**Hand-over after the visit to a supermarket chain**

They want a shopping cart robot that follows one customer through the shop and carries the groceries. It is for people who can't push a trolley: older shoppers, people on crutches, wheelchair users. They will buy 40 a year for their own shops.

What they need:
- It carries 20 kg in at least 25 litres, with the rim no higher than 950 mm. The grocery holder comes off for washing.
- It follows at 1 m/s, up to 1.5 m behind anyone from 1.3 m tall, and keeps them in view when they step 50° aside. A screen faces the shopper.
- Start and emergency stop are reachable from a wheelchair, at 900 mm or lower.
- Loaded, it climbs 1:12 ramps and crosses square 20 mm door sills from a standstill. Tiles are uneven.
- Checkout lanes are 600 mm wide. Length up to 850 mm, height up to 1,650 mm.
- Two people lift it into a van: 55 kg at most.
- Four hours of normal service per charge, from the 24 V, 5 A chargers that they own.
- It survives an adult's step on the nose (700 N), a 250 N blow on the emergency stop and a 200 N lift on the upper frame.
- With brakes on, a push of a fifth of its weight, 1.2 m up, doesn't knock it over from any side.
- One fault in the stop circuit must not leave it driving. Staff must be able to push a dead cart away.
- Drinks get spilled on it, and floors are mopped.

Parts and labour should stay under 7,000 euros. We are a small sheet-metal and machining firm: no money for hard moulds, and two fitters for assembly.

# The design

## What the shop floor asks

The pieces add up to about 49 kg; with the leads I reckon 50 for the cart, so 70 kg gross (687 N). On a 1:12 ramp that needs 57 N, plus 14 N of rolling drag at 2%. The abuse loads size the nose and the frame. The 600 mm lane sets the width, and so the side stability.

| Choice | Taken | Loses |
|---|---|---|
| Wheels | two driven at the rear, two castors ahead | driven wheels amidships with castors at both ends: six contacts, so the drives need springs to keep their grip |
| Batteries | two 12 V, 22 Ah lead-acid blocks | lithium: lighter, but dearer, and 13 kg low ahead of the axle is useful ballast |
| Groceries | bag on a rack between side rails | a bin on the base: its floor lies at most 250 mm up, a deep reach |
| Covers | formed sheet | printed shells: a 535 mm wide body would need many joints |

The cost aim decides the batteries and the covers. The shell and the service cover are cut from the same formed hull, so one tool serves both.

## Narrow, tall, and pushed

The drive wheels stand 430 mm apart. I estimate the unladen centre of gravity 122 mm ahead of the axle and 215 mm high. Backward, the cart leans about 8° onto two rollers, then resists 266/1,206 = 0.22 of its weight at 1.2 m. Forward, it leans about 8° onto its nose, then resists 320/1,231 = 0.26 with a full bag.

Sideways, with the castors trailing, the wheel-to-castor line passes the centre of gravity at 169 mm, so a fifth of the weight tips it from 169/0.2 = 845 mm up at best; the rocker's swing costs some of that. Holding at 1.2 m needs 240 mm each side. With 40 mm of hub outside each tread centre that makes 560 mm before any shell or gap, too much for a 600 mm lane. The wheels alone fall short, and a toppling cart hurts people: a foot on each side must drop and lock once the cart stands braked, not while it still rolls, over 240 mm out beside the centre of gravity, laden or not. That fits the 535 mm body; how the release lever lifts the feet has to be worked out, and so has more support toward the front corners, where the line from foot to castor passes less than 200 mm from the centre of gravity instead of 240.

## Four wheels on the ground, and a sill ahead

The castors hang under a steel rocker that swings ±3.4°, so one may stand 12 mm above the other. A 100 mm castor with the same 30 mm trail would sweep 80 mm and touch the nose beam; the 75 mm one clears it.

A small wheel climbs badly, so a nylon skid between the castors rides up first and leaves them 7 mm. That still takes about 331 N × 0.715 = 237 N, against 240 N from both drives at peak, and a friction of 237/356 = 0.67 under the drive wheels. To climb in their turn, these need 0.75 at a square 20 mm step, or 0.62 at 15 mm.

The side feet and the safety-rated scanner come on top. Each kilogram at the centre of gravity adds 237/70 = 3.4 N to the castors' climb, so the first one uses up the 3 N to spare. With 5 kg it takes 237 × 75/70 = 254 N, or 12.7 N m at each wheel, and more if the weight lies in the nose. The gearmotors' 12 N m then fall short, at a 15 mm sill too.

## Axes

| Axis | Needs | Has |
|---|---|---|
| Each wheel, on the ramp | 71 N × 0.1 m / 2 = 3.6 N m | 5 N m rated |
| Each wheel, at a 20 mm step | 178 N × 0.6 × 0.1 m = 11 N m | 12 N m peak |
| Brake, on the ramp | 57 N × 0.1 m / 2 = 2.9 N m | 0.5 × 25 = 12.5 N m |
| Camera tilt, 30° down | 0.14 kg × 9.81 × 0.039 m × 0.5 = 0.03 N m | 0.3 N m rated |
| Camera pan | vertical axis, no gravity load | 0.3 N m rated |

The gearmotors lie in line with the wheels, with 12 mm between their encoders. Each wheel runs on two 6003 bearings in its own block, so the gearhead takes no wheel load. The dished wheel puts the tread's centre over the outer bearing.

## The frame between groceries and camera

Two 35 × 2 mm aluminium uprights are clamped in sockets on the chassis walls. A 100 N push at 1.25 m gives 102,500 N mm / (2 × 1,619 mm³) = 32 MPa at the sockets, and about 39 MPa at the cable holes above them. The 25 mm side rails carry four cross rods and two runners for the bag. The tracking camera's lenses stand 1,465 mm high, above the bag, and pan ±60°.

USB, video and the stop lead run inside the left upright; 12 V and the start lead inside the right. The moving camera has a slack loop.

## Stopping and pushing away

The stop button, the scanner's bumper strip and a watchdog relay act on both channels of a safety relay. It opens two contactors in series, disables the motor driver and drops the spring brakes. A welded contactor blocks the reset. One lever under a locked lid frees both brakes without power.

## Making 40 a year

| Pieces | Material | Process and what it asks |
|---|---|---|
| Tray, bulkheads, rear panel, rocker | S235, 3 mm | laser, brake, weld; one thickness, R3 bends, tabs |
| Uprights, rails | 6061-T4 tube | bending, coping, welding; one radius per tube |
| Rods, runners | 6061-T6, 10 mm | sawing, bending |
| Bearing blocks, sockets | 6061-T6 | turning, milling |
| Wheel shafts | C45 | turning, keyways, grinding |
| Shell, service cover | ABS | forming, routing; 3 mm wall |
| Head covers, button pods | PA12 | powder printing; no mould |
| Head frame, electronics box | 5052-H32 | laser, brake |
| Deck | acrylic on 5052-H32 | laser, bonding |
| Rollers | acetal | turning |
| Bag | fabric | cutting, sewing |

Motors, wheels, castors, cameras, scanner, servos, screen, computer and switchgear are bought.

## Assembly and service

Weld and coat the chassis and the frame. Fit drives, rocker, scanner and electronics, thread the cables, clamp in the frame and build the head. The shell goes on from the front, then batteries, covers and bag. Later, two screws free the deck and open the battery hatch; four free the service cover over the electronics. The shell lifts off forward with the frame in place.

## Check

| Target | Verdict |
|---|---|
| 20 kg, 25 l, rim 950 mm, washable | met: about 31 l, rim 829 mm; at most 100 × 155 / 770 = 20 MPa in each lower rail, against about 95 beside the weld; the bag unbuttons |
| 1 m/s | met: 115/60 turns/s × 0.628 m = 1.2 m/s |
| Person from 1.3 m, 1.5 m away, 50° aside | pan reaches 60°; recognition to be tested, as the outer lens loses some field beyond 45° |
| Screen to the shopper | met: faces forward, centre 1,251 mm up |
| Controls below 900 mm | met: about 800 and 633 mm |
| 1:12 ramp | met: 3.6 of 5 N m |
| 20 mm sill from rest | missed: 0.75 friction can't be counted on; 15 mm still needs 0.67 and, with the side feet and the safety-rated scanner aboard, gearmotors of more than 12 N m at peak; it is to be tested with all of these. Can the chain bevel higher sills? If not, the cart needs larger wheels and castors, stronger gearmotors to turn them, and a chassis to suit |
| Uneven tiles | met up to 12 mm across the castors |
| 600 × 850 × 1,650 mm | met: about 535 × 750 × 1,500 |
| 55 kg | 50 kg estimated, which leaves 5 kg for the side feet, the safety-rated scanner, the stronger gearmotors and any larger wheels; to be weighed |
| 4 h, 24 V charger | to be tested: 528 Wh × 0.75 / 80 W = 5 h; about half that with every load at its rating. The chargers' 5 A suits the 6.3 A fuse; do they suit lead-acid, and which plug have they? The chain must say |
| 700 N on the nose | met on the scanner's roof and guard: 700 × 100 / 530 = 132 MPa in the roof's steel seat and about 350 × 119 / 450 = 93 MPa in each of the guard's legs, against 235; the cart may dip onto its nose. A step on the deck's front edge is to be tested, and the nose rebuilt for the safety-rated scanner needs its own sums |
| 250 N on the stop | not yet shown with a full bag: at most 250 × 325 / 1,050 = 77 MPa from the blow, at the left upright's lower cable hole, plus 100 × 155 / 1,050 = 15 MPa from the groceries and about 4 MPa from the thrust along the tube and the button's 36 mm offset to the side, 96 MPa in all, against about 95 beside the weld; how much the rack's rods pass on to the right upright has to be worked out |
| 200 N lift | met: 200 × 224 / 4 / 98 = 114 MPa in the lower rung, against about 240 |
| Fifth of its weight at 1.2 m | missed sideways and toward a front corner; met forward, 0.26 against 0.20; backward 0.22 against 0.20 with an estimated centre of gravity, so to be tested |
| Single stop fault | two channels; to be tested |
| Dead cart moved by staff | release lever provided, but it must lift the side feet too; hand force to be tested |
| Spills, mopping | rim and two drains round the hatch; to be tested |
| 7,000 euros | not costed: parts and the two fitters' hours have to be added up before release; lead-acid, one forming tool and printed head covers serve it, the safety-rated scanner, the side feet and the stronger gearmotors work against it |

Two more weak spots remain. The bumper guards only the scanner, so at full speed the cart relies on sensors that aren't safety-rated. A safety-rated scanner must replace the one in the nose and cut the drives through a relay of its own that rearms when the way is clear, or every passer-by would cost a press of the start button; its field has to be worked out from the stopping distance and the nose rebuilt for its greater height, and its price strains the 7,000 euros. The skid wears, and is held by two screws for replacement.

Open points, not yet in the model that follows:

- Side feet, support toward the front corners and safety-rated scanner: no release without them.
- Gearmotors with at least 12.7 N m at peak, to take that added weight over a 15 mm sill: to be chosen before its test, when the feet and the scanner have been weighed.
- Larger wheels and castors, with stronger gearmotors: release waits for the 15 mm test and the chain's answer on its sills.

design.py (build123d, millimetres) builds the pieces and their assembly, and ends with product, the parts list, where each made piece names the folder of its shop programs. Its other words: bodies: what moves as one, the first standing still; joins: how the copies of a body hold; joints: a tree, each at 0 in the pose drawn; stops: copies that meet at the end of a range; couples: gears, screws, belts and cables; rolls: how it runs on the floor; cables: drawn only; order: each copy with the way it comes from, and how far; show: about six seconds of the product at work; along: threaded on before the wire is fixed; carries: the load of its use; yearly: how many are made in a year; spec: the ratings, loads, sizes and flows of such a product; drives: what moves each axis; tools: tool points with their payload; unit: two parts of one bought reducer or screw. Part 1 of 4:

FILE: design.py
"""Person-following supermarket cart. x to the right, y to the rear, z up; the origin lies on the floor under the drive axle."""

import functools
import math

from build123d import *


SIDES = (-1, 1)
UP, DOWN, AHEAD, BEHIND = (0, 0, 1), (0, 0, -1), (0, -1, 0), (0, 1, 0)
STANDS, HANGS = (Align.CENTER, Align.CENTER, Align.MIN), (Align.CENTER, Align.CENTER, Align.MAX)
PITCH = {2: 0.4, 2.5: 0.45, 3: 0.5, 4: 0.7, 5: 0.8, 6: 1, 8: 1.25, 12: 0.75, 16: 1, 19: 1}  # M12, M16 and M19 are the fine threads of the panel fittings
CLEAR = {2: 2.4, 2.5: 2.9, 3: 3.4, 4: 4.5, 5: 5.5, 6: 6.6, 8: 9}  # ISO 273, medium
CLINCH = {3: (4.2, 6.3, 1.5), 4: (5.4, 7.9, 2), 5: (6.4, 8.7, 2), 6: (8.7, 11, 4)}  # self-clinching nuts: shank, body, height
INSERT = {3: (4, 6), 4: (5, 8)}  # heat-set inserts: hole, length


def sin(degrees):
    return math.sin(math.radians(degrees))


def cos(degrees):
    return math.cos(math.radians(degrees))


def tan(degrees):
    return math.tan(math.radians(degrees))


def seat(point, normal, across=None):
    """The place at point whose z is normal, and whose x lies toward across."""
    z = Vector(normal).normalized()
    x = Vector(across or ((1, 0, 0) if abs(z.X) < 0.9 else BEHIND))
    return Plane(origin=point, x_dir=x - z * z.dot(x), z_dir=z).location


def on(plane, spots, z=0):
    """Places at spots (x, y) of a plane or a place, z above it."""
    return [(plane.location if isinstance(plane, Plane) else plane) * Pos(x, y, z) for x, y in spots]


def at_each(origins, spots, z=0):
    return [place for origin in origins for place in on(origin, spots, z)]


def under(places, depth=0):
    """The same places, depth lower and upside down."""
    return [place * Pos(0, 0, -depth) * Rot(180, 0, 0) for place in places]


def pairs(*spots):
    """Each spot on the left and on the right."""
    return [(side * x, y) for x, y in spots for side in SIDES]


def round_about(diameter, count, first=0):
    return [(diameter / 2 * cos(first + 360 * k / count), diameter / 2 * sin(first + 360 * k / count)) for k in range(count)]


# Base shell and deck
SKIRT_Z, SHELL_WALL, DECK_SLOPE, TAIL_LEAN = 40, 3, 11, 8
TOP = Plane((0, 0, 262), (1, 0, 0), (0, -sin(DECK_SLOPE), cos(DECK_SLOPE)))  # the shoulders' top
TAIL = Plane((0, 202, SKIRT_Z), (-1, 0, 0), (0, cos(TAIL_LEAN), sin(TAIL_LEAN)))  # the flat of the tail
HULL = [  # rings that control the shell: skirt, flank, wheel arch, its root, crease, shoulder
    [(0, -444, 40), (70, -442, 40), (128, -438, 40), (156, -406, 40), (186, -334, 40), (221, -240, 40), (266, -156, 40), (268, -88, 40), (267, 0, 40), (267, 86, 40), (258, 176, 40), (196, 212, 40), (90, 212, 40), (0, 212, 40)],
    [(0, -438, 90), (69, -436, 90), (126, -432, 90), (152, -401, 90), (181, -331, 85), (215, -238, 75), (263, -155, 62), (264, -88, 110), (263, 0, 130), (263, 84, 118), (254, 171, 90), (193, 206, 95), (88, 206, 95), (0, 206, 95)],
    [(0, -434, 120), (68, -432, 120), (124, -428, 120), (149, -397, 120), (177, -329, 117), (210, -236, 108), (256, -153, 92), (260, -88, 180), (259, 0, 222), (259, 82, 192), (247, 162, 140), (186, 200, 150), (86, 200, 150), (0, 200, 150)],
    [(0, -430, 148), (67, -428, 148), (122, -424, 148), (146, -393, 149), (173, -326, 150), (204, -233, 150), (226, -150, 150), (232, -82, 200), (235, 0, 229), (231, 70, 218), (216, 136, 196), (166, 187, 200), (82, 193, 204), (0, 193, 204)],
    [(0, -426, 172), (66, -424, 172), (120, -420, 172), (143, -389, 176), (168, -323, 187), (196, -229, 204), (212, -146, 218), (224, -74, 232), (229, 0, 247), (220, 54, 250), (192, 104, 246), (144, 164, 246), (74, 182, 250), (0, 183, 250)],
    [(0, -417, 179), (63, -415, 179), (114, -411, 180), (135, -382, 185), (159, -320, 197), (186, -226, 215), (201, -143, 231), (211, -71, 245), (213, -6, 258), (202, 38, 266), (172, 74, 272), (124, 112, 277), (64, 132, 280), (0, 134, 280)],
]
HULL_TOP = [(0, -410), (59, -409), (106, -406), (122, -379), (145, -320), (170, -226), (185, -143), (194, -70), (195, -12), (186, 22), (150, 48), (106, 74), (54, 88), (0, 90)]  # in TOP
DECK_SIDE, DECK_CORNER = [(88, -392), (141, -208), (166, -25)], 10  # in TOP: three points of the arc along each side
DECK_T, SUPPORT_T, RIM_T, RECESS_RUN = 3, 4, 3, 8
RECESS = RIM_T + SUPPORT_T + DECK_T
RECESS_FLOOR = TOP.offset(-RECESS)
HATCH, HATCH_R, MAST_HOLE = (122, -259, -96), (28, 6), 39  # battery hatch: half width, front, rear; its front and rear corners
GUTTER, RIM_REAR, DRAINS, DRAIN_D = 6, -73, pairs((70, -389.5)), 6  # in TOP: spills run round the hatch's rim to two drains
SHELL_SCREWS, DECK_SCREWS = [(0, -281), *pairs((95, -281), (85, -84))], pairs((30, -84))  # in TOP
SHELL_HOLE, WASHER_T, HEAD_ROOM = 6.6, 1, 14  # the holes take up the scatter of forming and welding; ISO 7089 washers
SAW_D = 80  # the scanner's notch is cut by a level disc, which bevels its sides
NOTCH_Y, NOTCH = -460, [(SKIRT_Z - 0.5, 65), (48, 65), (90, 58), (97, 55), (100, 49)]  # the disc's axis, and how far it goes to each side at each height
BAY_HALF, BAY_R, COVER_GAP = 176, 4, 1.5  # behind the uprights the shell is open, and the service cover fills that bay
COVER_SCREWS, TAIL_SCREWS = pairs((164, 55), (164, 105)), pairs((187, 59))  # in TAIL
SWITCH_NOTCH = (-81, 34, 84, 8)  # in TAIL: its two sides, top and corner
GRILLE, GRILLE_W, GRILLE_PITCH = (40, 58, 68, 72, 72, 68, 58, 40), 6, 9  # the fan's outlet: length of each slot
ACCESS_AT, ACCESS = TOP.location * Pos(-28, 30, 0), (104, 64, 8)  # the opening over the brakes' release lever: length, width, corner
ACCESS_LID_T, ACCESS_LAP, ACCESS_PLAY, ACCESS_HOOK, ACCESS_SWING = 3, 6, 0.5, 36, 6  # its locked lid swings in about a hook of that width
LOCK_D, LOCK_FLAT, LOCK_L, LOCK_PLUG, LOCK_CAM, LOCK_GRIP, LOCK_LAP = 19, 16, 16, 13, 35, 12.2, 8  # cam lock 19 x 16 with a cranked cam
LOCK_AT = ACCESS_AT * Pos(ACCESS[0] / 2 + LOCK_LAP - LOCK_CAM, -8, LOCK_GRIP - SHELL_WALL)
TONGUE, TONGUE_T = (108, RIM_REAR + 1, -36, 4), 2  # in TOP: half width, front, rear, corner
TOOLING_HOLES = pairs((90, -47))  # in TOP: they hold the service cover on the router, and the tongue closes them
RANGER_PITCH, SLEEVE_D = 23, 13
RANGERS = [  # a level pair in the nose, an upright pair at each of its corners
    seat((0, -431, 138), (0, -1, 0.15), (1, 0, 0)),
    *[seat((side * 142, -406, 107), (side * 0.8, -0.58, 0.15), UP) for side in SIDES],
    *[seat((side * 226, 177.5, 115), (side * 0.65, 0.73, 0.21), UP) for side in SIDES],
]

# Chassis
STEEL, STEEL_R = 3, 3  # sheet and inner bend radius
TRAY_Z, WALL_X = 28, 173  # the tray's underside and the outer face of its walls
FLOOR_Z = TRAY_Z + STEEL
TRAY_FRONT, TRAY_REAR = -267, 190
WALL_EDGE = [(TRAY_FRONT, 120), (-100, 226), (-22, 226), (50, 160), (TRAY_REAR, 150)]  # top edge of the walls: y, z
WALL_WINDOWS = [[(-240, 60), (-120, 60), (-120, 180), (-240, 105)], [(72, 60), (140, 60), (160, 130), (72, 136)]]
FRONT_BULKHEAD_Y, MID_BULKHEAD_Y = -260, -97  # front faces; the bay between them takes two batteries 2 over size
BULKHEAD_TAB, BULKHEAD_FLANGE = (60, 20), (108, 28)  # a tab's place and width; the top flange's half width and length
PANEL_HALF, PANEL_FOOT, PANEL_SILL, PANEL_POST, PANEL_LAP = 164, 22, 10, 156, 3  # the box's lid comes out over the sill, between two posts
PANEL_EDGE = [(PANEL_HALF, -30), (PANEL_HALF, 2), (WALL_X - 1, 10), (WALL_X - 1, 42), (196, 42), (196, 76), (WALL_X + 1, 88), (WALL_X + 1, 116), (PANEL_POST, 116), (PANEL_POST, PANEL_SILL)]  # in TAIL
MAIN_SWITCH_AT, CHARGE_SOCKET_AT, CHARGE_FUSE_AT, BOARD_FUSE_AT = (-22, 38), (20, 38), (20, 14), (-66, 38)  # in TAIL
PANEL = TAIL.offset(-SHELL_WALL)
TAIL_RANGER = PANEL.location * Pos(0, 72, 0)  # looks straight back, over the main switch
BEAM_W, BEAM_H, BEAM_FRONT = 40, 60, -394
RIB_T, RIB_DEPTH, RIB_HALF = 6, 27, 50  # the cross rib takes the nose beam's moment to the walls
SPINE = [(BEAM_W / 2 + 3, TRAY_FRONT), (BEAM_W / 2 + 3, -356), (46, -396)]  # between the castors; it widens under the scanner
ROLLER_D, ROLLER_BORE, ROLLER_W, ROLLER_Y, ROLLER_LIFT = 50, 8.2, 15.6, 170, 23  # they clear a 20 mm sill and the foot of a 1:8 ramp
ROLLER_Z = ROLLER_D / 2 + ROLLER_LIFT
SKID_W, SKID_LIFT, SKID_SLOPE, SKID_TIP, SKID_SOLE = 28, 7, 12, 2, (-352, -324)  # the skid rides up a step, and leaves the castors only SKID_LIFT to climb
SKID_SCREWS, SKID_GRIP = [(0, -364), (0, -312)], 9

# Rocker and castors
CASTOR_X, CASTOR_Y, CASTOR_H, CASTOR_D, CASTOR_TRAIL = 100, -338, 100, 75, 30
CASTOR_HOLES = pairs((30.75, -25.75), (30.75, 25.75))  # the top plate's 61.5 x 51.5, M8
ROCKER_HALF, ROCKER_W, PIVOT_Z = 140, 80, 125
PIVOT_D, PIVOT_TUBE, BUSH_D = 12, (22, 83), 14  # pin; the tube's diameter and length; flanged bush 12 x 14 x 12
YOKE_T, YOKE_R, YOKE_HALF, YOKE_GAP = 6, 8, 50, 86
PIN_D, PIN_HALF, CLIP_GROOVE = PIVOT_D - 0.04, 53, (9, 1.3, 49.2)  # DIN 6799: the groove's diameter, width, and inner flank from the middle
YOKE_Z = FLOOR_Z + BEAM_H
YOKE_DROP = PIVOT_Z - YOKE_Z - YOKE_T
ROCKER_SWING = math.degrees(math.atan2(YOKE_DROP, YOKE_HALF) - math.asin((PIVOT_Z - CASTOR_H) / math.hypot(YOKE_DROP, YOKE_HALF)))  # until the rocker meets the yoke's base
PIVOT = seat((0, CASTOR_Y, PIVOT_Z), AHEAD, (1, 0, 0))

# Wheel drives; their z runs outward from the tray's wall
WHEEL_D, TYRE_T, TYRE_W, WHEEL_MID = 200, 12, 44, 42
DRIVES = [seat((side * WALL_X, 0, WHEEL_D / 2), (side, 0, 0), UP) for side in SIDES]
BEARING_BORE, BEARING_D, BEARING_W, BEARING_AT = 17, 35, 10, (13, 37)  # 6003-2RS
HUB_AT, HUB_SPACER_L, HUB_D, HUB_END = BEARING_AT[1] + BEARING_W, 6, 38, 73
LANTERN_D, LANTERN_L, FLANGE_D, FLANGE_T, BARREL_D, BLOCK_END = 78, 24, 110, 8, 48, 51
SPIGOT_D, SHOULDER_D, CIRCLIP_GROOVE = 40, 31, (37, 1.6)  # DIN 472, 35 x 1.5
BLOCK_HOLES, MOTOR_HOLES = round_about(96, 4, 45), round_about(66, 4, 45)
STUB_D, STUB_END, COLLAR_D, COLLAR_AT = 14, -5, 21, 10
COUPLING_D, COUPLING_L, COUPLING_PLAY, SPACER_D, SPACER_BORE, SPACER_L = 28, 29.5, 0.5, 22, BEARING_BORE + 0.1, BEARING_AT[1] - BEARING_AT[0] - BEARING_W
JOURNAL_D, SHAFT_END, SHAFT_THREAD, MOTOR_THREAD = BEARING_BORE + 0.01, HUB_END - 0.5, 16, 12  # the journal is k6
END_WASHER_T, LOCK_WASHER_T = 4, 1.8  # the end washer bridges the hub's bore
KEY_W, KEY_SUNK, KEYWAY = 5, 3, 2.3  # DIN 6885, 5 x 5
KEYS = [(STUB_D, 2.5, 12), (BEARING_BORE, 63, 16)]  # shaft diameter, middle, length
GEARHEAD_END, MOTOR_END, BRAKE_END, ENCODER_END, GEAR_RATIO = -72, -130, -155, -167, 25
CAM_W, CAM_REACH, CAM_LEAN, RELEASE = 8, 34, 25, 10  # each brake's release cam: width, height of its lug, its lean to the rear, and its turn
CAM_X = WALL_X + MOTOR_END - 1 - CAM_W / 2
AXLE = seat((0, 0, WHEEL_D / 2), (-1, 0, 0), UP)
LEVER_AT = Pos(0, 0, WHEEL_D / 2) * Rot(-CAM_LEAN, 0, 0)  # its z runs through the lugs
LEVER_X, LEVER_W, LEVER_KNEE, LEVER_RISE = -47.5, 16, 52, 146  # one lever for both cams, which ends under the locked lid
LEVER_Y = LEVER_KNEE * sin(CAM_LEAN) + LEVER_W / 2 * cos(CAM_LEAN)  # the rear edge of its upright arm
GRIP_L, GRIP_T, GRIP_BORE = 28, 1.5, (STEEL - 0.2, LEVER_W - 0.6)  # the grip is stretched onto the lever

# Batteries and electrics
BATTERY, PAD_FOAM, PAD_T = (181, 77, 167), 3, 2  # 12 V 22 Ah block, sold within 2 each way; the foam under it, as cut and as squeezed
STRAP_FOAM, STRAP_PAD_T = 10, 7  # the foam over it, likewise, which takes up the scatter of its height
BATTERY_GAP, SLING_W, SLING_T, SLING_SLACK = 2, 18, 1, 8  # each battery has a lifting sling
BATTERY_Y = [(FRONT_BULKHEAD_Y + STEEL + MID_BULKHEAD_Y + side * (BATTERY[1] + BATTERY_GAP)) / 2 for side in SIDES]
TERMINAL_X, TERMINAL_Y, TERMINAL_Z, TERMINAL_W, TERMINAL_SUNK = 78, -26, 160, 10, 16  # both face ahead, so the pack's plus and minus lie at opposite corners
STRAP_T, STRAP_W, STRAP_HALF, STRAP_FOOT, STRAP_SCREW_X, STRAP_OFF = 5, 25, 94, 121, 112, 23
STRAP_SCREWS = pairs(*[(STRAP_SCREW_X, y + STRAP_OFF) for y in BATTERY_Y])
DRIVER_AT, DRIVER_HOLES = seat((0, MID_BULKHEAD_Y + STEEL, 178), BEHIND, (-1, 0, 0)), pairs((60, -28), (60, 28))
FUSE_AT, FUSE_HOLES = seat((110, FRONT_BULKHEAD_Y + STEEL, 112), BEHIND, (-1, 0, 0)), [(0, -33), (0, 33)]
RELAY_AT, RELAY_HOLES = Pos(-143, -192, FLOOR_Z), [(0, -52), (0, 52)]
CONTACTORS, CONTACTOR_HOLES = [Pos(144, y, FLOOR_Z) for y in BATTERY_Y], [(0, -32), (0, 32)]  # in series; the front one closes first
RESISTOR_AT, RESISTOR_HOLES = Pos(111, sum(BATTERY_Y) / 2 + STRAP_OFF, FLOOR_Z), [(0, -19), (0, 19)]  # between the straps' feet; it bridges the rear contactor
CUTOFF_AT, CUTOFF_HOLES = seat((108, 158, FLOOR_Z), UP, BEHIND), [(0, -33), (0, 33)]
BUFFER_H, BOX_W, BOX_H, BOX_D, BOX_T = 15, 310, 125, 81.5, 1.5
BOX = seat((0, 44, FLOOR_Z + BUFFER_H + BOX_H / 2), BEHIND, (-1, 0, 0))  # outside of its back; its x runs to the left
JUNCTION_AT, JUNCTION, JUNCTION_HOLES = Pos(0, 112, FLOOR_Z + BUFFER_H + BOX_H), (76, 20, 16), pairs((44, 0))  # on the box's roof; the rangers' leads plug in here
JUNCTION_PORTS, JUNCTION_SOCKET = {"left": -27, "front": -9, "tail": 9, "right": 27}, (8, 6)  # x of each M8 socket; its diameter and height
BUFFER_X, BUFFER_DEPTHS, BUFFER_THREAD = 120, (20, 58), 4  # rubber buffers 15 x 15 M4, kind C; the screws end short of their tapped holes' depth
BUFFERS = pairs(*[(BUFFER_X, BOX.position.Y + depth) for depth in BUFFER_DEPTHS])
LID_POSTS, VESA_75 = pairs((146, -48), (146, 48)), pairs((37.5, -37.5), (37.5, 37.5))
COMPUTER_X, COMPUTER_W, COMPUTER_PORTS = 80, 115, {"scanner": -22, "head": -4, "video": 14}  # the ports that face the box's roof
PLATE_T, PLATE_EDGE, PLATE_HOLES = 2, [(50, -50), (71, -30), (71, 30), (50, 50)], pairs((65, -25), (65, 25))  # the computer comes out on its plate
FAN_W, FAN_T, FAN_BORE, FAN_HOLES = 80, 25, 76, pairs((35.75, -35.75), (35.75, 35.75))  # on the lid, it draws all the box's air over the computer
DUCT_FLANGE, DUCT_GAP, LEAD_HOLE = 3, 1.5, 10
CABLE_PORTS = [(-64, 41, 112, 22), (COMPUTER_X + COMPUTER_PORTS["head"], 38, 60, 22)]  # in the box's roof: x, depth, width, length
PLUG_L = 35  # straight room in front of a USB, video or barrel socket
BOARD_W, BOARD_H, BOARD_T, BOARD_X, BOARD_LIFT = 124, 100, 1.6, -76, 10
BOARD_HOLES = pairs((BOARD_W / 2 - 5, 5 - BOARD_H / 2), (BOARD_W / 2 - 5, BOARD_H / 2 - 5))
BOARD = BOX * Pos(BOARD_X, 0, BOARD_LIFT)
HEADERS = {  # middle of each plug on the control board
    "head": (47, 41), "relay": (35, 41), "left brake": (21.5, 41), "driver": (7, 41), "right brake": (-5, 41), "start": (-14, 41),
    "contactor": (-23.5, 41), "rangers": (-35, 41), "supply": (-53, 24), "charge": (-53, 6), "computer": (54, 12), "usb": (54, -24), "fan": (54, -5),
}
PLATE_AT, FAN_AT = BOX * Pos(COMPUTER_X, 0, BOARD_LIFT), BOX * Pos(COMPUTER_X, 0, BOX_D + BOX_T)
FAN_PINS = 1.27  # from the middle of the fan's three-way plug to between the two ways that it uses
FAN_LEAD_AT = (BOARD_X + HEADERS["fan"][0], HEADERS["fan"][1] + FAN_PINS)
CLIP_H, GUARD_T = 6, 1.5  # a cable's axis over the foot of its clip; the fan guard's wire
SCANNER_Y, SCANNER_PLATE_D, SCANNER_PLATE_T, LEVEL_PAD, LEVEL_PAD_FREE = -455, 104, 3, 7, 8
SCANNER_AT = Pos(0, SCANNER_Y, FLOOR_Z + LEVEL_PAD + SCANNER_PLATE_T)
LEVEL_SCREWS, SCANNER_HOLES = round_about(90, 3, 30), round_about(50, 3, 90)
HOOP_R, HOOP_H, HOOP_LEAN = SCANNER_PLATE_D / 2 + 2, 30, 25  # the scanner's guard, under the plane of its beam: inner radius, height, lean of its legs
TIP_R, BUMPER_W, BUMPER_T = HOOP_R + STEEL + 2, 25, 30  # the bumper switches after 6, and gives 18 more
ROOF_D, ROOF_T, ROOF_NECK, ROOF_AT = 78, 10, 48, Pos(0, SCANNER_Y, 85)  # the grey disc in the notch; it stands 3 clear of the scanner
SEAT_HALF, SEAT_FRONT, SEAT_REAR, ROOF_TAIL, ROOF_SCREWS = 42, 41, 89, 70, pairs((32, 61))  # from the scanner's axis: the roof's seat on the nose beam

# Tube frame
MAST_X, MAST_Y, MAST_D, TUBE_WALL = 132, -60, 35, 2
MAST_FOOT, KNEE_Z, NECK_X, NECK_ANGLE, MAST_R, MAST_TOP = 145, 935, 55, 28, 105, 1200
NECK_Z = KNEE_Z + (MAST_X - NECK_X) / tan(NECK_ANGLE)
RAIL_D, RAIL_LOW, RAIL_HIGH, RAIL_REACH, RAIL_R = 25, 425, 842, 350, 90
ROD_D, ROD_HOLE, RUNGS, RACK_ROD = 10, 10.2, {933: 232, 1015: 150}, 248  # rungs: height and length
RACK_Y = (-305, -245, -185, -125)
RUNNER_X, RUNNER_Y, RUNNER_END, RUNNER_BENDS, RUNNER_R = 80, (-322, -105), 100, (30, 25), 50  # two runners on the rods reach to the bag's ends
WAY_D = 14  # cable way from each rail into its upright
SOCKET_IN, SOCKET_OUT, SOCKET_W, SOCKET_H, SOCKET_SEAT = 32, WALL_X - STEEL - MAST_X, 50, 85, 5
SOCKET_BORE, SOCKET_WAY, SLIT, CLAMP_OFF, CLAMP_HEIGHTS = MAST_D + 0.1, 28, 2, 25, (42, 70)
SOCKET_Z = MAST_FOOT - SOCKET_SEAT
CLAMP_SCREWS = [seat((side * (MAST_X - CLAMP_OFF), MAST_Y + SOCKET_W / 2, SOCKET_Z + z), BEHIND) for side in SIDES for z in CLAMP_HEIGHTS]  # the driver comes from the rear, over the box
SOCKET_HOLES, SOCKET_TAP = pairs((16, 12), (16, 58)), 16
POD_TURN, POD_Z, POD_LID_T, STOP_OFF = 35, 604, 2, 44  # the stop button's pod stands out behind the left rail's leg
POD_AT = Pos(-MAST_X, MAST_Y - RAIL_REACH, POD_Z) * Rot(0, 0, 180 - POD_TURN)
POD_ROWS = [(0, 64, 40), (-14, 64, 40), (-28, 61, 38), (-40, 54, 34), (-51, 42, 28), (-59, 26, 21), (-62, 15, 15)]  # height, reach, width
POD_SCREWS, POD_WAY, LID_SCREWS = (-13, -28), -44, [(18, -9), (18, 9)]
START_ANGLE, START_H, START_TOP, START_POCKET, START_SCREWS = 24, 24, 3, 21, pairs((16, 0))
START_AT = seat((MAST_X, MAST_Y - RAIL_REACH + RAIL_R * (1 - cos(START_ANGLE)), RAIL_HIGH - RAIL_R * (1 - sin(START_ANGLE))), (0, -cos(START_ANGLE), sin(START_ANGLE)), (0, sin(START_ANGLE), cos(START_ANGLE)))

# Bag
BAG_HALF, BAG_T, BAG_BOTTOM_T, BAG_RIM, BAG_R, BAG_SEAM = 117, 1, 2, 828, 40, 0.4
BAG_PLAN = [(35, -424), (BAG_HALF, -300), (BAG_HALF, -120), (60, 5)]  # corners on the right; its folds and creases are left out
BAG_Z, BAG_BOARD_T, BAG_BOARD_PLAY = RAIL_LOW + 1.5 * ROD_D, 5, 1
BINDING_T, BINDING_H, WEB_T, WEB_W, WEB_DROP, WEB_TAIL, HOOK_Y = 1, 10, 1.5, 22, 50, 16, (-272, -195)
HOOK_NECK, HOOK_HEAD, RIVET_HOLE = (8, 3), (14, 3), 4.1  # diameter, height; for a 4 mm blind rivet
BUTTONHOLE_W, BUTTONHOLE_ARC = 2, 80  # a slit from each strap's hole up over the rail lets the hook's head through

# Head
HEAD = {  # rings that control the head, by height
    1123: [(0, -104), (28, -104), (52, -103), (68, -98), (76, -86), (79, -72), (79, -58), (78, -42), (66, -28), (34, -24), (0, -23)],
    1125: [(0, -117), (30, -117), (57, -116), (75, -108), (82, -91), (85, -74), (85, -57), (83, -38), (71, -21), (36, -15), (0, -14)],
    1142: [(0, -122), (32, -122), (62, -122), (80, -115), (86, -94), (88, -75), (88, -56), (86, -34), (74, -15), (38, -9), (0, -8)],
    1180: [(0, -123), (34, -123), (66, -123), (85, -115), (91, -95), (94, -76), (94, -55), (91, -31), (78, -10), (40, -3), (0, -2)],
    1225: [(0, -124), (36, -124), (70, -123), (92, -115), (99, -96), (102, -77), (102, -54), (99, -27), (85, -4), (43, 4), (0, 6)],
    1262: [(0, -125), (37, -125), (73, -124), (98, -116), (105, -97), (109, -78), (110, -53), (106, -24), (90, 1), (46, 10), (0, 12)],
    1281: [(0, -125), (38, -125), (75, -124), (101, -117), (108, -97), (118, -78), (120, -53), (112, -22), (93, 4), (47, 13), (0, 15)],
    1286: [(0, -125), (38, -125), (76, -124), (103, -117), (113, -99), (146, -82), (152, -56), (136, -20), (97, 6), (48, 15), (0, 17)],
    1301: [(0, -126), (39, -126), (77, -125), (105, -118), (115, -104), (157, -87), (164, -56), (144, -18), (101, 9), (49, 18), (0, 20)],
    1332: [(0, -127), (40, -127), (79, -126), (108, -119), (118, -112), (157, -98), (163, -56), (144, -15), (104, 13), (51, 23), (0, 25)],
    1360: [(0, -128), (41, -128), (81, -127), (111, -124), (126, -118), (151, -108), (154, -54), (140, -11), (105, 18), (52, 29), (0, 31)],
    1378: [(0, -140), (42, -139), (84, -136), (114, -128), (134, -116), (146, -96), (150, -53), (139, -9), (105, 22), (53, 34), (0, 36)],
    1398: [(0, -140), (42, -139), (84, -136), (113, -127), (132, -111), (143, -86), (146, -52), (137, -8), (104, 24), (53, 36), (0, 38)],
    1423: [(0, -134), (42, -131), (82, -108), (113, -90), (135, -80), (147, -69), (150, -48), (139, -7), (105, 26), (53, 38), (0, 40)],
    1447: [(0, -128), (40, -124), (76, -107), (104, -90), (123, -78), (132, -65), (134, -46), (126, -7), (98, 25), (50, 38), (0, 40)],
    1474: [(0, -124), (35, -120), (66, -104), (90, -88), (105, -77), (111, -64), (112, -45), (106, -9), (84, 22), (44, 34), (0, 36)],
    1497: [(0, -121), (30, -118), (57, -103), (78, -88), (90, -77), (94, -64), (95, -45), (90, -13), (70, 16), (37, 28), (0, 30)],
    1500: [(0, -98), (22, -96), (40, -88), (54, -78), (63, -69), (68, -59), (70, -44), (64, -26), (49, -8), (26, 2), (0, 4)],
}
HEAD_WALL, SEAM_Z, SEAM, LAP, LAP_PLAY, BOND_GAP = 3, 1395, 0.4, 4, 0.5, 0.4
VISOR, VISOR_R, VISOR_Y = [(109, 1403), (125, 1437), (89, 1487)], 12, -66  # the red trim's outline: x, z; it wraps round to VISOR_Y
EYE, EYE_R = [(94, 1421), (104, 1440), (87, 1489), (87, 1510)], 10  # the opening inside it
SIDE_EYES, LENS_PITCH = [(28, 12, 17), (33, 14, 29)], 24  # the lower and the upper slot in each lobe, one on each lens: length, width, slant
SCREEN_Z, SCREEN, BEZEL, BEZEL_R = 1251, (114, 186), (126, 202), 16
BEZEL_LIP, BEZEL_LIP_T = 1.8, 1.5  # bears on the collar inside the head
BEZEL_Y, GASKET_FOAM, GASKET_T, SCREEN_T, SCREEN_POST = (-122, -116), 3, 2, 16, 60
FRAME_Y, FRAME_T, FRAME_R, SHELF_Z = -38, 4, 5, 1385  # the head frame: front face, sheet, inside radius of its bend, top of its shelf
FRAME_BACK, FRAME_FRONT = seat((0, FRAME_Y + FRAME_T, 0), BEHIND, (-1, 0, 0)), seat((0, FRAME_Y, 0), AHEAD, (1, 0, 0))
FRAME_EDGE = [(68, 1138), (78, 1165), (93, 1230), (93, 1292), (137, 1304), (137, 1352), (124, 1368)]  # x, z
SHELF_EDGE = [(124, -80), (100, -114), (60, -122)]  # x, y
FRONT_BOSSES, REAR_BOSSES, CAP_BOSSES = pairs((84, 1237), (84, 1364)), pairs((25, 1148), (58, 1364)), pairs((114, -58), (92, -104))
NECK_CLAMP, CLAMP_Z, CLAMP_GAP = (150, 20, 40), 1165, 4  # each half
NECK_SCREWS = pairs((27, CLAMP_Z + 9), (27, CLAMP_Z + 31))
HUB, MODULE, BOX_LUGS = (50, 56, 20), (60, 18, 14), pairs((18, 0))  # USB hub; terminal block and servo interface
HUB_Z, BLOCK_Z, LINK_Z, HUB_PITCH = 1252, 1303, 1327, 18
SIDE_OUT, SIDE_DOWN, SIDE_ROLL, SIDE_SUNK = 25, 18, 20, 5.5  # each obstacle camera looks square out of its lobe's facet, from just behind the wall
FACETS = [seat((side * 130.5, -107, 1331), (side * sin(SIDE_OUT), -cos(SIDE_OUT), -tan(SIDE_DOWN)), (cos(SIDE_OUT), side * sin(SIDE_OUT), 0)) * Rot(0, 0, side * SIDE_ROLL) for side in SIDES]
SIDE_CAMERA, CAMERA_HOLES = (24, 42, 17), [(0, -14), (0, 14)]
SIDE_CAMERAS = [facet * Pos(0, 0, -SIDE_SUNK - SIDE_CAMERA[2]) for facet in FACETS]
POST_X, POST_Z, POST_HOLES = 128, 1332, [(0, -10), (0, 10)]

# Pan and tilt
SERVO, SERVO_AXIS, HORN_D, HORN_T = (46.5, 28.5, 34), 11.25, 20.5, 3  # bus servo; the axis from its near end
SERVO_FACE_HOLES, SERVO_SIDE_HOLES, HORN_HOLES = [(x, y) for x in (-8, 32) for y in (-11, 11)], (12, 28), round_about(16, 4, 45)
PAN_Y, TILT_Z = -88, 1426  # the pan axis stands in the mouth of the opening
PAN_AT = Pos(0, PAN_Y, SHELF_Z - FRAME_T)
TILT_AT = seat((SERVO[2] / 2, PAN_Y, TILT_Z), (1, 0, 0), DOWN)
PAN_RANGE, TILT_DOWN, TILT_UP, OVERRUN = 60, 30, 15, 5  # the hard stops lie OVERRUN past the range
STOP_PEG_R, STOP_PEG_D, CHEEK_T, CRADLE_W = 25, 6, 3, 28
CRADLE_LIFT, HORN_GRIP = 2.2, 4.5  # the cradle's height over the shelf, and its thickness under the horn screws
CAMERA_YOKE_RISE, CAMERA_YOKE_T, CAMERA_YOKE_W, IDLER_D = 19, 2, 26, 8
CAMERA, CAMERA_FOOT, CAMERA_SCREWS = (130, 26, 28), 4, pairs((9, 0))
CAMERA_AT = Pos(0, PAN_Y, TILT_Z + CAMERA_YOKE_RISE + CAMERA_YOKE_T)


# Sketches and features that many pieces share


def outline(points, radius=0):
    """A polygon, its corners rounded by radius: one for all, or one for each."""
    area = sum(a[0] * b[1] - a[1] * b[0] for a, b in zip(points, points[1:] + points[:1]))
    with BuildSketch() as sketch:
        Polygon(*(points if area > 0 else points[::-1]), align=None)
        for point, r in zip(points, radius if isinstance(radius, list) else [radius] * len(points)):
            if r:
                fillet(sketch.vertices().sort_by_distance((*point, 0))[0], r)
    return sketch.sketch


def symmetric(half, radius=0):
    """A polygon from the corners of its right half."""
    return outline(half + [(-x, y) for x, y in half[::-1]], radius + radius[::-1] if isinstance(radius, list) else radius)


def window(half_width, low, high, radius):
    return symmetric([(half_width, low), (half_width, high)], radius)


def folded(corners, thickness, radius):
    """The section of a bent sheet. One face runs through corners, and the sheet lies to its left."""
    points = [Vector(p) for p in corners]
    lefts = [Vector(0, 0, 1).cross(b - a).normalized() for a, b in zip(points, points[1:])]
    meeting = list(zip(lefts[:1] + lefts, lefts + lefts[-1:]))
    other = [p + (a + b) * (thickness / (1 + a.dot(b))) for p, (a, b) in zip(points, meeting)]
    turns = [a.cross(b).Z for a, b in meeting]
    radii = [[0 if abs(turn) < 1e-9 else radius + thickness * (turn * face > 0) for turn in turns] for face in (1, -1)]
    return outline([(p.X, p.Y) for p in points + other[::-1]], radii[0] + radii[1][::-1])


def turned(profile):
    """Adds what the profile (diameter, z) gives when it turns about z."""
    revolve(Plane.XZ * outline([(d / 2, z) for d, z in profile]), Axis.Z)


def sleeve_profile(outside, bore, length, edge):
    """A tube's profile from z = 0, with its four edges chamfered."""
    c = 2 * edge
    return [(bore + c, 0), (outside - c, 0), (outside, edge), (outside, length - edge), (outside - c, length), (bore + c, length), (bore, length - edge), (bore, edge)]


def block(xs, ys, zs, mode=Mode.ADD):
    """Adds a box between two x, two y and two z."""
    with Locations(tuple(sum(v) / 2 for v in (xs, ys, zs))):
        Box(*(abs(b - a) for a, b in (xs, ys, zs)), mode=mode)


def drill(places, diameter, depth):
    """Holes down from places."""
    with Locations(*places):
        Cylinder(diameter / 2, depth, align=HANGS, mode=Mode.SUBTRACT)


def tap(places, size, depth):
    """Blind threads down from places; the core hole goes three pitches deeper."""
    drill(places, size, depth)
    drill(places, round(size - PITCH[size], 1), depth + 3 * PITCH[size])


def lifted(places, height):
    return [place * Pos(0, 0, height) for place in places]


def own(origin, places):
    """Places of the product, as the piece that stands at origin has them."""
    return [origin.inverse() * place for place in places]


def blend(points, t):
    """The place at t on the cubic B-spline that points control; t = 0 lies by the second point."""
    i = min(max(math.floor(t), 0), len(points) - 4)
    f = t - i
    weights = ((1 - f) ** 3, 3 * f**3 - 6 * f**2 + 4, 3 * (f + f**2 - f**3) + 1, f**3)
    return [sum(w * p[k] for w, p in zip(weights, points[i:])) / 6 for k in range(3)]


def skin(net, wall, low, high, steps):
    """A smooth solid from the plane low to the plane high, one wall inside the surface that net controls.
    net: rings of points from the bottom up, each from the front centre round the right side to the rear centre."""
    past = lambda end, near: [[2 * a - b for a, b in zip(p, q)] for p, q in zip(end, near)]
    rings = [half + [(-x, y, z) for x, y, z in half[-2:0:-1]] for half in [past(net[0], net[1]), *net, past(net[-1], net[-2])]]
    columns = list(zip(*(ring[-1:] + ring + ring[:2] for ring in rings)))
    count, last, wires = 2 * len(rings[0]), steps * (len(net) - 1), []
    for row in range(last + 1):
        here, above = ([blend(column, row / steps + e) for column in columns] for e in (0, 0.001))
        points, end = [], {0: low, last: high}.get(row)
        for k in range(count):
            p, beside, over = (Vector(blend(ring, k / 2 + e)) for ring, e in ((here, 0), (here, 0.001), (above, 0)))
            p -= (beside - p).normalized().cross((over - p).normalized()).normalized() * wall
            points.append(p - end.z_dir * (p - end.origin).dot(end.z_dir) if end else p)
        wires.append(Wire([Edge.make_spline(points, periodic=True, parameters=list(range(count + 1)))]))
    return Solid.make_loft(wires)


# Base covers


def deck_outline(margin=0):
    front, middle, rear = DECK_SIDE
    with BuildSketch() as sketch:
        with BuildLine():
            Line((-front[0], front[1]), front)
            ThreePointArc(front, middle, rear)
            Line(rear, (-rear[0], rear[1]))
            ThreePointArc(*[(-x, y) for x, y in (rear, middle, front)])
        make_face()
        fillet(sketch.vertices(), DECK_CORNER)
        if margin:
            offset(amount=margin)
    return sketch.sketch


def mast_spots(depth):
    """Where the uprights pass the plane that lies depth under TOP."""
    return pairs((MAST_X, MAST_Y / cos(DECK_SLOPE) - depth * tan(DECK_SLOPE)))


@functools.cache
def hull(wall=0):
    """The base's outer body, or what lies one wall inside it."""
    net = HULL + [[tuple(TOP.from_local_coords(p)) for p in HULL_TOP]]
    margin = 1 + wall * (math.hypot(RECESS, RECESS_RUN) - RECESS_RUN) / RECESS
    with BuildPart() as body:
        add(skin(net, wall, Plane.XY.offset(SKIRT_Z - bool(wall)), TOP.offset(-wall), 3))
        split(bisect_by=TAIL.offset(-wall), keep=Keep.BOTTOM)
        loft([RECESS_FLOOR.offset(-wall) * deck_outline(margin), RECESS_FLOOR.offset(1.2 * RECESS - wall) * deck_outline(margin + 1.2 * RECESS_RUN)], mode=Mode.SUBTRACT)
    return body.part


def transducer_places(rangers=RANGERS):
    return [place for ranger in rangers for place in on(ranger, pairs((RANGER_PITCH / 2, 0)))]


@functools.cache
def formed_skin():
    """The formed sheet, from which the shell and the service cover are cut."""
    with BuildPart() as sheet:
        add(hull())
        add(hull(SHELL_WALL), mode=Mode.SUBTRACT)
        drill(on(Plane.XY, pairs((MAST_X, MAST_Y)), 300), MAST_HOLE, 100)
    return sheet.part


def make_base_shell():
    with BuildPart() as shell:
        add(formed_skin())
        extrude(window(BAY_HALF, MAST_Y, 300, BAY_R), 300, mode=Mode.SUBTRACT)
        extrude(symmetric([(HATCH[0], y) for y in HATCH[1:]], list(HATCH_R)), 300, mode=Mode.SUBTRACT)
        drill(on(RECESS_FLOOR, SHELL_SCREWS + DECK_SCREWS, 1) + on(TAIL, TAIL_SCREWS, 1), SHELL_HOLE, 6)
        drill(on(RECESS_FLOOR, DRAINS, 1), DRAIN_D, 6)
        for z, reach in NOTCH:
            with BuildSketch(Pos(0, NOTCH_Y, z)):
                SlotCenterToCenter(2 * reach, SAW_D)
        loft(ruled=True, mode=Mode.SUBTRACT)
        drill(lifted(transducer_places(), 3), SLEEVE_D, 10)
    return shell.part


def grille_slots():
    """Middle (in TAIL) and length of each slot in front of the fan."""
    middle = (FAN_AT.position.Z - SKIRT_Z) / cos(TAIL_LEAN)
    return [((COMPUTER_X, middle + (k - (len(GRILLE) - 1) / 2) * GRILLE_PITCH), length) for k, length in enumerate(GRILLE)]


def access_outline(margin=0):
    length, width, corner = ACCESS
    return window(length / 2 + margin, -width / 2 - margin, width / 2 + margin, corner + margin)


def make_service_cover():
    left, right, top, corner = SWITCH_NOTCH
    with BuildPart() as cover:
        add(formed_skin())
        block((COVER_GAP - BAY_HALF, BAY_HALF - COVER_GAP), (MAST_Y + COVER_GAP, 300), (0, 300), Mode.INTERSECT)
        with BuildSketch(TAIL.offset(1)):
            add(outline([(left, -20), (right, -20), (right, top), (left, top)], corner))
            for middle, length in grille_slots():
                with Locations(middle):
                    SlotOverall(length, GRILLE_W)
        extrude(amount=-24, mode=Mode.SUBTRACT)
        extrude(ACCESS_AT * access_outline(), 2 * SHELL_WALL, both=True, mode=Mode.SUBTRACT)
        drill(on(TAIL, COVER_SCREWS, 1) + on(RECESS_FLOOR, TOOLING_HOLES, 1), CLEAR[5], 6)
    return cover.part


def make_access_lid():
    """Shuts the release lever away. One end hooks under the service cover, and the lock's cam holds the other."""
    end, lock = ACCESS_PLAY - ACCESS[0] / 2, own(ACCESS_AT, [LOCK_AT])[0]
    catch = -SHELL_WALL - ACCESS_PLAY
    with BuildPart() as lid:
        extrude(Plane.XY.offset(GASKET_T) * access_outline(ACCESS_LAP), ACCESS_LID_T)
        fillet(lid.edges().group_by(Axis.Z)[-1], 2)
        with BuildSketch(Plane.XY.offset(GASKET_T)):  # the skirt that locates it
            add(access_outline(-ACCESS_PLAY))
            add(access_outline(-ACCESS_PLAY - ACCESS_LID_T), mode=Mode.SUBTRACT)
        extrude(amount=ACCESS_PLAY - SHELL_WALL - GASKET_T)
        hook = [(end, 0), (end, catch), (end - ACCESS_LAP, catch), (end - ACCESS_LAP, catch - ACCESS_LID_T), (end + ACCESS_LID_T, catch - ACCESS_LID_T), (end + ACCESS_LID_T, 0)]
        extrude(Plane.XZ * outline(hook), ACCESS_HOOK / 2, both=True)
        with Locations(lock):
            Cone(18, 13, 5, align=HANGS)
        with BuildSketch(lock):  # the lock's hole, with two flats
            Circle(LOCK_D / 2 + 0.2)
            Rectangle(2 * LOCK_D, LOCK_FLAT + 0.4, mode=Mode.INTERSECT)
        extrude(amount=-LOCK_L, mode=Mode.SUBTRACT)
    return lid.part


def make_access_gasket():
    with BuildPart() as gasket:
        extrude(access_outline(ACCESS_LAP - ACCESS_PLAY), GASKET_FOAM)
        extrude(access_outline(ACCESS_PLAY), GASKET_FOAM, mode=Mode.SUBTRACT)
    return gasket.part


def make_cover_tongue():
    """Bonded to the service cover, it laps onto the shell, under the deck."""
    with BuildPart() as tongue:
        extrude(window(*TONGUE), TONGUE_T)
    return tongue.part


def make_hatch_rim():
    """Bonded into the recess, it carries the deck, and dams the hatch against what runs in round the deck's edge."""
    with BuildPart() as rim:
        with BuildSketch():
            add(deck_outline(-GUTTER))
            add(window(200, RIM_REAR, 0, 0), mode=Mode.SUBTRACT)
            with Locations(*mast_spots(RECESS)):
                Circle(MAST_HOLE / 2 + 3, mode=Mode.SUBTRACT)
            half_width, *ends = HATCH
            add(symmetric([(half_width + 0.5, y / cos(DECK_SLOPE) - RECESS * tan(DECK_SLOPE) + way) for y, way in zip(ends, SIDES)], list(HATCH_R)), mode=Mode.SUBTRACT)
        extrude(amount=RIM_T)
        drill(on(Plane.XY, SHELL_SCREWS, RIM_T), HEAD_ROOM, RIM_T)
        drill(on(Plane.XY, DECK_SCREWS, RIM_T), SHELL_HOLE, RIM_T)
    return rim.part


def deck_plate():
    """The deck's outline, with its screw holes and the slots by which it slides onto the uprights."""
    with BuildSketch() as sketch:
        add(deck_outline())
        for x, y in mast_spots(RECESS - RIM_T - 1):
            SlotCenterPoint((x, y + 40), (x, y), MAST_D + 2, mode=Mode.SUBTRACT)
        with Locations(*DECK_SCREWS):
            Circle(SHELL_HOLE / 2, mode=Mode.SUBTRACT)
    return sketch.sketch


def make_deck():
    with BuildPart() as deck:
        extrude(deck_plate(), DECK_T)
    return deck.part


def make_deck_support():
    with BuildPart() as support:
        extrude(deck_plate(), SUPPORT_T)
        drill(on(Plane.XY, SHELL_SCREWS, SUPPORT_T), HEAD_ROOM, SUPPORT_T)  # room for the heads of the shell's screws
        with BuildSketch():
            with Locations((0, -183)):
                with GridLocations(48, 0, 5, 1):
                    SlotOverall(130, 26, rotation=90)
        extrude(amount=SUPPORT_T, mode=Mode.SUBTRACT)
    return support.part


# Chassis


def socket_screw_places(side):
    return on(seat((side * WALL_X, MAST_Y, SOCKET_Z), (side, 0, 0), (0, side, 0)), SOCKET_HOLES)


def roller_place(side):
    return seat((side * WALL_X, ROLLER_Y, ROLLER_Z), (side, 0, 0), UP)


def floor_places(spots, origin=Pos(0, 0, 0)):
    """Places on the tray's floor, at spots from origin."""
    return [Pos(origin.position.X + x, origin.position.Y + y, FLOOR_Z) for x, y in spots]


def floor_unit_places():
    """The screws of the relay, the contactors, the resistor and the cut-off."""
    return on(RELAY_AT, RELAY_HOLES) + at_each(CONTACTORS, CONTACTOR_HOLES) + on(RESISTOR_AT, RESISTOR_HOLES) + on(CUTOFF_AT, CUTOFF_HOLES)


def make_tray():
    with BuildPart() as tray:
        extrude(Plane.XZ * folded([(-WALL_X, 240), (-WALL_X, TRAY_Z), (WALL_X, TRAY_Z), (WALL_X, 240)], STEEL, STEEL_R), 300, both=True)
        side_view = [(TRAY_FRONT, 0), *WALL_EDGE, (TRAY_REAR, 0)]
        extrude(Plane.YZ * outline(side_view, [0, *[12] * (len(WALL_EDGE) - 1), 0, 0]), WALL_X + 1, both=True, mode=Mode.INTERSECT)
        split(bisect_by=PANEL.offset(-STEEL), keep=Keep.BOTTOM)
        with BuildSketch(Plane.XY.offset(TRAY_Z)):
            add(symmetric(SPINE + [(TIP_R, SCANNER_Y)]))
            with Locations((0, SCANNER_Y)):
                Circle(TIP_R)
        extrude(amount=STEEL)
        with BuildSketch(Plane.XY.offset(TRAY_Z)):
            with Locations(*pairs(*[(BULKHEAD_TAB[0], y + STEEL / 2) for y in (FRONT_BULKHEAD_Y, MID_BULKHEAD_Y)])):
                Rectangle(BULKHEAD_TAB[1] + 0.2, STEEL + 0.2)
            with Locations((0, 110)):
                with GridLocations(14, 0, 13, 1):
                    SlotOverall(50, 6, rotation=90)  # air comes in under the electronics box
        extrude(amount=STEEL, mode=Mode.SUBTRACT)
        drill(floor_places(STRAP_SCREWS), CLINCH[5][0], STEEL)
        drill(floor_places(LEVEL_SCREWS, SCANNER_AT), CLINCH[4][0], STEEL)
        drill(floor_unit_places(), 3, STEEL)
        drill(floor_places(SKID_SCREWS), CLEAR[6], STEEL)
        drill(floor_places(pairs((MAST_X, MAST_Y))), 8, STEEL)  # drains under the uprights
        drill(floor_places(BUFFERS), CLEAR[4], STEEL)
        for side, drive in zip(SIDES, DRIVES):
            drill([drive], LANTERN_D + 0.4, STEEL)
            drill(on(drive, BLOCK_HOLES), CLINCH[6][0], STEEL)
            drill(socket_screw_places(side), CLEAR[6], STEEL)
            drill([roller_place(side)], 6.2, STEEL)
            for corners in WALL_WINDOWS:
                extrude(Plane.YZ.offset(side * WALL_X) * outline(corners, 12), STEEL, both=True, mode=Mode.SUBTRACT)
    return tray.part


def flange_places(y):
    """The screws' places on the top flange of the bulkhead at y."""
    return on(RECESS_FLOOR, [spot for spot in SHELL_SCREWS + DECK_SCREWS if abs(spot[1] - y) < 50], -SHELL_WALL)

def bulkhead(y, way, shoulder, windows):
    """A cross wall with its front face at y. Its top flange points way (-1 ahead, 1 behind) and carries the shell."""
    top = RECESS_FLOOR.offset(-SHELL_WALL)
    height = lambda at: top.origin.Z + (at - top.origin.Y) * tan(DECK_SLOPE)
    outside = y + STEEL * (way < 0)
    tip = outside + way * BULKHEAD_FLANGE[1]
    half, (tab_x, tab_w) = WALL_X - STEEL - 0.1, BULKHEAD_TAB
    foot = [(tab_x - tab_w / 2, FLOOR_Z), (tab_x - tab_w / 2, TRAY_Z), (tab_x + tab_w / 2, TRAY_Z), (tab_x + tab_w / 2, FLOOR_Z), (half - 6, FLOOR_Z), (half, FLOOR_Z + 6)]
    edge = [(half, shoulder), (BULKHEAD_FLANGE[0] + 8, height(outside) - 16), (BULKHEAD_FLANGE[0], height(outside) - 16), (BULKHEAD_FLANGE[0], 300)]
    with BuildPart() as wall:
        extrude(Plane.YZ * folded([(outside, TRAY_Z - 1), (outside, height(outside)), (tip, height(tip))][::-way], STEEL, STEEL_R), WALL_X, both=True)
        extrude(Plane.XZ * symmetric(foot + edge, [0] * len(foot) + [0, 0, 5, 0]), 400, both=True, mode=Mode.INTERSECT)
        for x, low, high, width in windows:
            extrude(Plane.XZ.offset(-y) * Pos(x, 0) * window(width / 2, low, high, 8), STEEL + 1, both=True, mode=Mode.SUBTRACT)
        drill(flange_places(y), CLINCH[5][0], STEEL)
    return wall.part


def make_front_bulkhead():
    with BuildPart() as wall:
        add(bulkhead(FRONT_BULKHEAD_Y, -1, 120, [(-72, 60, 165, 64), (72, 60, 165, 64), (-133, 70, 135, 34), (133, 70, 135, 34)]))
        drill(on(FUSE_AT, FUSE_HOLES), 3, STEEL)
    return wall.part


def make_mid_bulkhead():
    with BuildPart() as wall:
        add(bulkhead(MID_BULKHEAD_Y, 1, 215, [(-135, 42, 138, 54), (144, 42, 138, 36), (0, 50, 125, 160)]))
        drill(on(DRIVER_AT, DRIVER_HOLES), 3, STEEL)
    return wall.part


def make_rear_panel():
    face = lambda z: PANEL.origin.Y - (z - PANEL.origin.Z) * tan(TAIL_LEAN)
    left, right, top, corner = SWITCH_NOTCH
    island = [(right + PANEL_LAP, PANEL_SILL), (right + PANEL_LAP, top + PANEL_LAP), (left - PANEL_LAP, top + PANEL_LAP), (left - PANEL_LAP, PANEL_SILL)]  # for the switch, the socket, the fuses and the ranger
    radii = [0, 0, 0, 3, 6, 6, 3, 3, 3, 3]
    with BuildPart() as panel:
        extrude(Plane.YZ * folded([(face(FLOOR_Z) - PANEL_FOOT, FLOOR_Z), (face(FLOOR_Z), FLOOR_Z), (face(200), 200)], STEEL, STEEL_R), 200, both=True)
        extrude(PANEL * outline(PANEL_EDGE + island + [(-x, y) for x, y in PANEL_EDGE[::-1]], radii + [3, corner, corner, 3] + radii[::-1]), 40, both=True, mode=Mode.INTERSECT)
        drill(on(PANEL, COVER_SCREWS), CLINCH[4][0], STEEL)
        drill(on(PANEL, TAIL_SCREWS), CLINCH[5][0], STEEL)
        drill(on(PANEL, [CHARGE_FUSE_AT, BOARD_FUSE_AT]), 12.3, STEEL)  # holders for 5 x 20 fuses
        drill(on(PANEL, [MAIN_SWITCH_AT]), 22.3, STEEL)
        drill(main_switch_screw_places(), CLEAR[4], STEEL)
        drill(on(PANEL, [CHARGE_SOCKET_AT]), 16.2, STEEL)  # GX16
        drill(transducer_places([TAIL_RANGER]), SLEEVE_D, STEEL)
    return panel.part


def main_switch_screw_places():
    return on(on(PANEL, [MAIN_SWITCH_AT])[0], pairs((19, 0)))


BEAM_AT = seat((0, FRONT_BULKHEAD_Y, FLOOR_Z + BEAM_H / 2), AHEAD, (1, 0, 0))


def skid_thread_places():
    """In the nose beam's lower wall."""
    return own(BEAM_AT, under(floor_places(SKID_SCREWS)))


def make_nose_beam():
    with BuildPart() as beam:
        with BuildSketch():
            RectangleRounded(BEAM_W, BEAM_H, 2 * STEEL)
            RectangleRounded(BEAM_W - 2 * STEEL, BEAM_H - 2 * STEEL, STEEL, mode=Mode.SUBTRACT)
        extrude(amount=FRONT_BULKHEAD_Y - BEAM_FRONT)
        drill(skid_thread_places(), 5, STEEL)
    return beam.part


def make_skid():
    """Under the nose beam, between the castors; it has a ramp each way."""
    (front, rear), run = SKID_SOLE, (TRAY_Z - SKID_TIP - SKID_LIFT) / tan(SKID_SLOPE)
    side_view = [(front - run, TRAY_Z), (front - run, TRAY_Z - SKID_TIP), (front, SKID_LIFT), (rear, SKID_LIFT), (rear + run, TRAY_Z - SKID_TIP), (rear + run, TRAY_Z)]
    with BuildPart() as skid:
        extrude(Plane.YZ * outline(side_view, [0, 0, 40, 40, 0, 0]), SKID_W / 2, both=True)
        drill(on(Plane.XY, SKID_SCREWS, TRAY_Z), CLEAR[5], TRAY_Z)
        drill(on(Plane.XY, SKID_SCREWS, TRAY_Z - SKID_GRIP), 11, TRAY_Z)
    return skid.part


def hoop_path():
    """The middle line of the scanner's guard, from the scanner's axis: where its right leg leaves the bow, and where it meets the nose beam."""
    bow = Vector(cos(HOOP_LEAN), sin(HOOP_LEAN)) * (HOOP_R + STEEL / 2)
    return bow, bow + Vector(-sin(HOOP_LEAN), cos(HOOP_LEAN)) * ((HOOP_R * cos(HOOP_LEAN) - BEAM_W / 2) / sin(HOOP_LEAN))


def make_scanner_guard():
    """Welded on edge round the tray's tip, it carries the bumper, and takes knocks to the nose beam."""
    bow, end = hoop_path()
    with BuildPart() as guard:
        with BuildLine() as path:
            Line(end, bow)
            ThreePointArc(bow, (0, -bow.length), (-bow.X, bow.Y))
            Line((-bow.X, bow.Y), (-end.X, end.Y))
        with BuildSketch(seat(end, bow - end, UP)):
            Rectangle(HOOP_H, STEEL)
        sweep(path=path.wire())
    return guard.part


def beam_notch(play):
    """Room for the nose beam's end, from the scanner's axis."""
    return window(BEAM_W / 2 + play, BEAM_FRONT - SCANNER_Y - play, SEAT_REAR + 1, 0)


def make_roof_seat():
    """Welded round the nose beam's end."""
    with BuildPart() as plate:
        extrude(window(SEAT_HALF, SEAT_FRONT, SEAT_REAR, 5), -ROOF_T)
        extrude(beam_notch(0.1), -ROOF_T, mode=Mode.SUBTRACT)
        drill(on(Plane.XY, ROOF_SCREWS), 6, ROOF_T)
    return plate.part


def make_scanner_roof():
    """Reaches out over the scanner with no post in its beam, and takes a foot's weight to the nose beam."""
    with BuildPart() as roof:
        with BuildSketch():
            Circle(ROOF_D / 2)
            add(symmetric([(ROOF_NECK / 2, 0), (ROOF_NECK / 2, SEAT_FRONT - 3), (SEAT_HALF, SEAT_FRONT), (SEAT_HALF, ROOF_TAIL)], [0, 5, 5, 5]))
            add(beam_notch(1), mode=Mode.SUBTRACT)
        extrude(amount=ROOF_T)
        drill(on(Plane.XY, ROOF_SCREWS, ROOF_T), CLEAR[6], ROOF_T)
    return roof.part


def make_cross_rib():
    """Lies on the nose beam, against the front bulkhead; the origin is the middle of that edge."""
    half = WALL_X - STEEL - 0.1
    with BuildPart() as rib:
        extrude(symmetric([(half, 0), (half, TRAY_FRONT - FRONT_BULKHEAD_Y), (RIB_HALF, -RIB_DEPTH)]), RIB_T)
    return rib.part


def make_pivot_yoke():
    outside, pivot = YOKE_GAP / 2 + YOKE_T, PIVOT_Z - YOKE_Z
    with BuildPart() as yoke:
        extrude(Plane.YZ * folded([(-outside, 60), (-outside, 0), (outside, 0), (outside, 60)], YOKE_T, YOKE_R), YOKE_HALF, both=True)
        extrude(Plane.XZ * symmetric([(YOKE_HALF + 1, -1), (YOKE_HALF + 1, pivot - 4), (18, pivot + 16)], [0, 0, 10]), 60, both=True, mode=Mode.INTERSECT)
        drill([seat((0, -outside, pivot), AHEAD)], PIVOT_D, 2 * outside)
    return yoke.part


def make_rocker():
    half, pivot = ROCKER_W / 2, PIVOT_Z - CASTOR_H
    with BuildPart() as rocker:
        extrude(Plane.YZ * folded([(-half, 60), (-half, 0), (half, 0), (half, 60)], STEEL, STEEL_R), ROCKER_HALF, both=True)
        extrude(Plane.XZ * symmetric([(ROCKER_HALF + 1, -1), (ROCKER_HALF + 1, 20), (25, pivot + 20)], [0, 0, 20]), 60, both=True, mode=Mode.INTERSECT)
        drill([seat((0, -half, pivot), AHEAD)], PIVOT_TUBE[0] + 0.2, ROCKER_W)
        drill([Pos(side * CASTOR_X + x, y, STEEL) for side in SIDES for x, y in CASTOR_HOLES], CLEAR[8], STEEL)
    return rocker.part


def make_pivot_tube():
    with BuildPart() as tube:
        turned(sleeve_profile(PIVOT_TUBE[0], BUSH_D, PIVOT_TUBE[1], 0.5))
    return tube.part


def pivot_pin_profile():
    d, (groove, width, flank) = PIN_D, CLIP_GROOVE
    half = [(d, flank), (groove, flank), (groove, flank + width), (d, flank + width), (d, PIN_HALF - 0.8), (d - 1.6, PIN_HALF), (0, PIN_HALF)]
    return [(x, -z) for x, z in half[::-1]] + half


def make_pivot_pin():
    with BuildPart() as pin:
        turned(pivot_pin_profile())
    return pin.part


def make_roller():
    with BuildPart() as roller:
        turned(sleeve_profile(ROLLER_D, ROLLER_BORE, ROLLER_W, 0.5))
    return roller.part


def make_scanner_plate():
    with BuildPart() as plate:
        Cylinder(SCANNER_PLATE_D / 2, SCANNER_PLATE_T, align=HANGS)
        drill(on(Plane.XY, LEVEL_SCREWS), CLEAR[4], SCANNER_PLATE_T)
        drill(on(Plane.XY, SCANNER_HOLES), CLEAR[3], SCANNER_PLATE_T)
    return plate.part


# Wheel drive


def bearing_block_profile():
    outside = [(LANTERN_D - 2, -LANTERN_L), (LANTERN_D, 1 - LANTERN_L), (LANTERN_D, 0), (FLANGE_D, 0), (FLANGE_D, FLANGE_T), (BARREL_D, FLANGE_T), (BARREL_D, BLOCK_END - 1), (BARREL_D - 2, BLOCK_END)]
    groove, width = CIRCLIP_GROOVE
    inside = [(BEARING_D + 1, BLOCK_END), (BEARING_D, BLOCK_END - 0.5), (BEARING_D, HUB_AT + width), (groove, HUB_AT + width), (groove, HUB_AT), (BEARING_D, HUB_AT), (BEARING_D, BEARING_AT[0]),
              (SHOULDER_D, BEARING_AT[0]), (SHOULDER_D, COLLAR_AT), (SPIGOT_D, COLLAR_AT), (SPIGOT_D, 0.5 - LANTERN_L), (SPIGOT_D + 1, -LANTERN_L)]
    return outside, inside
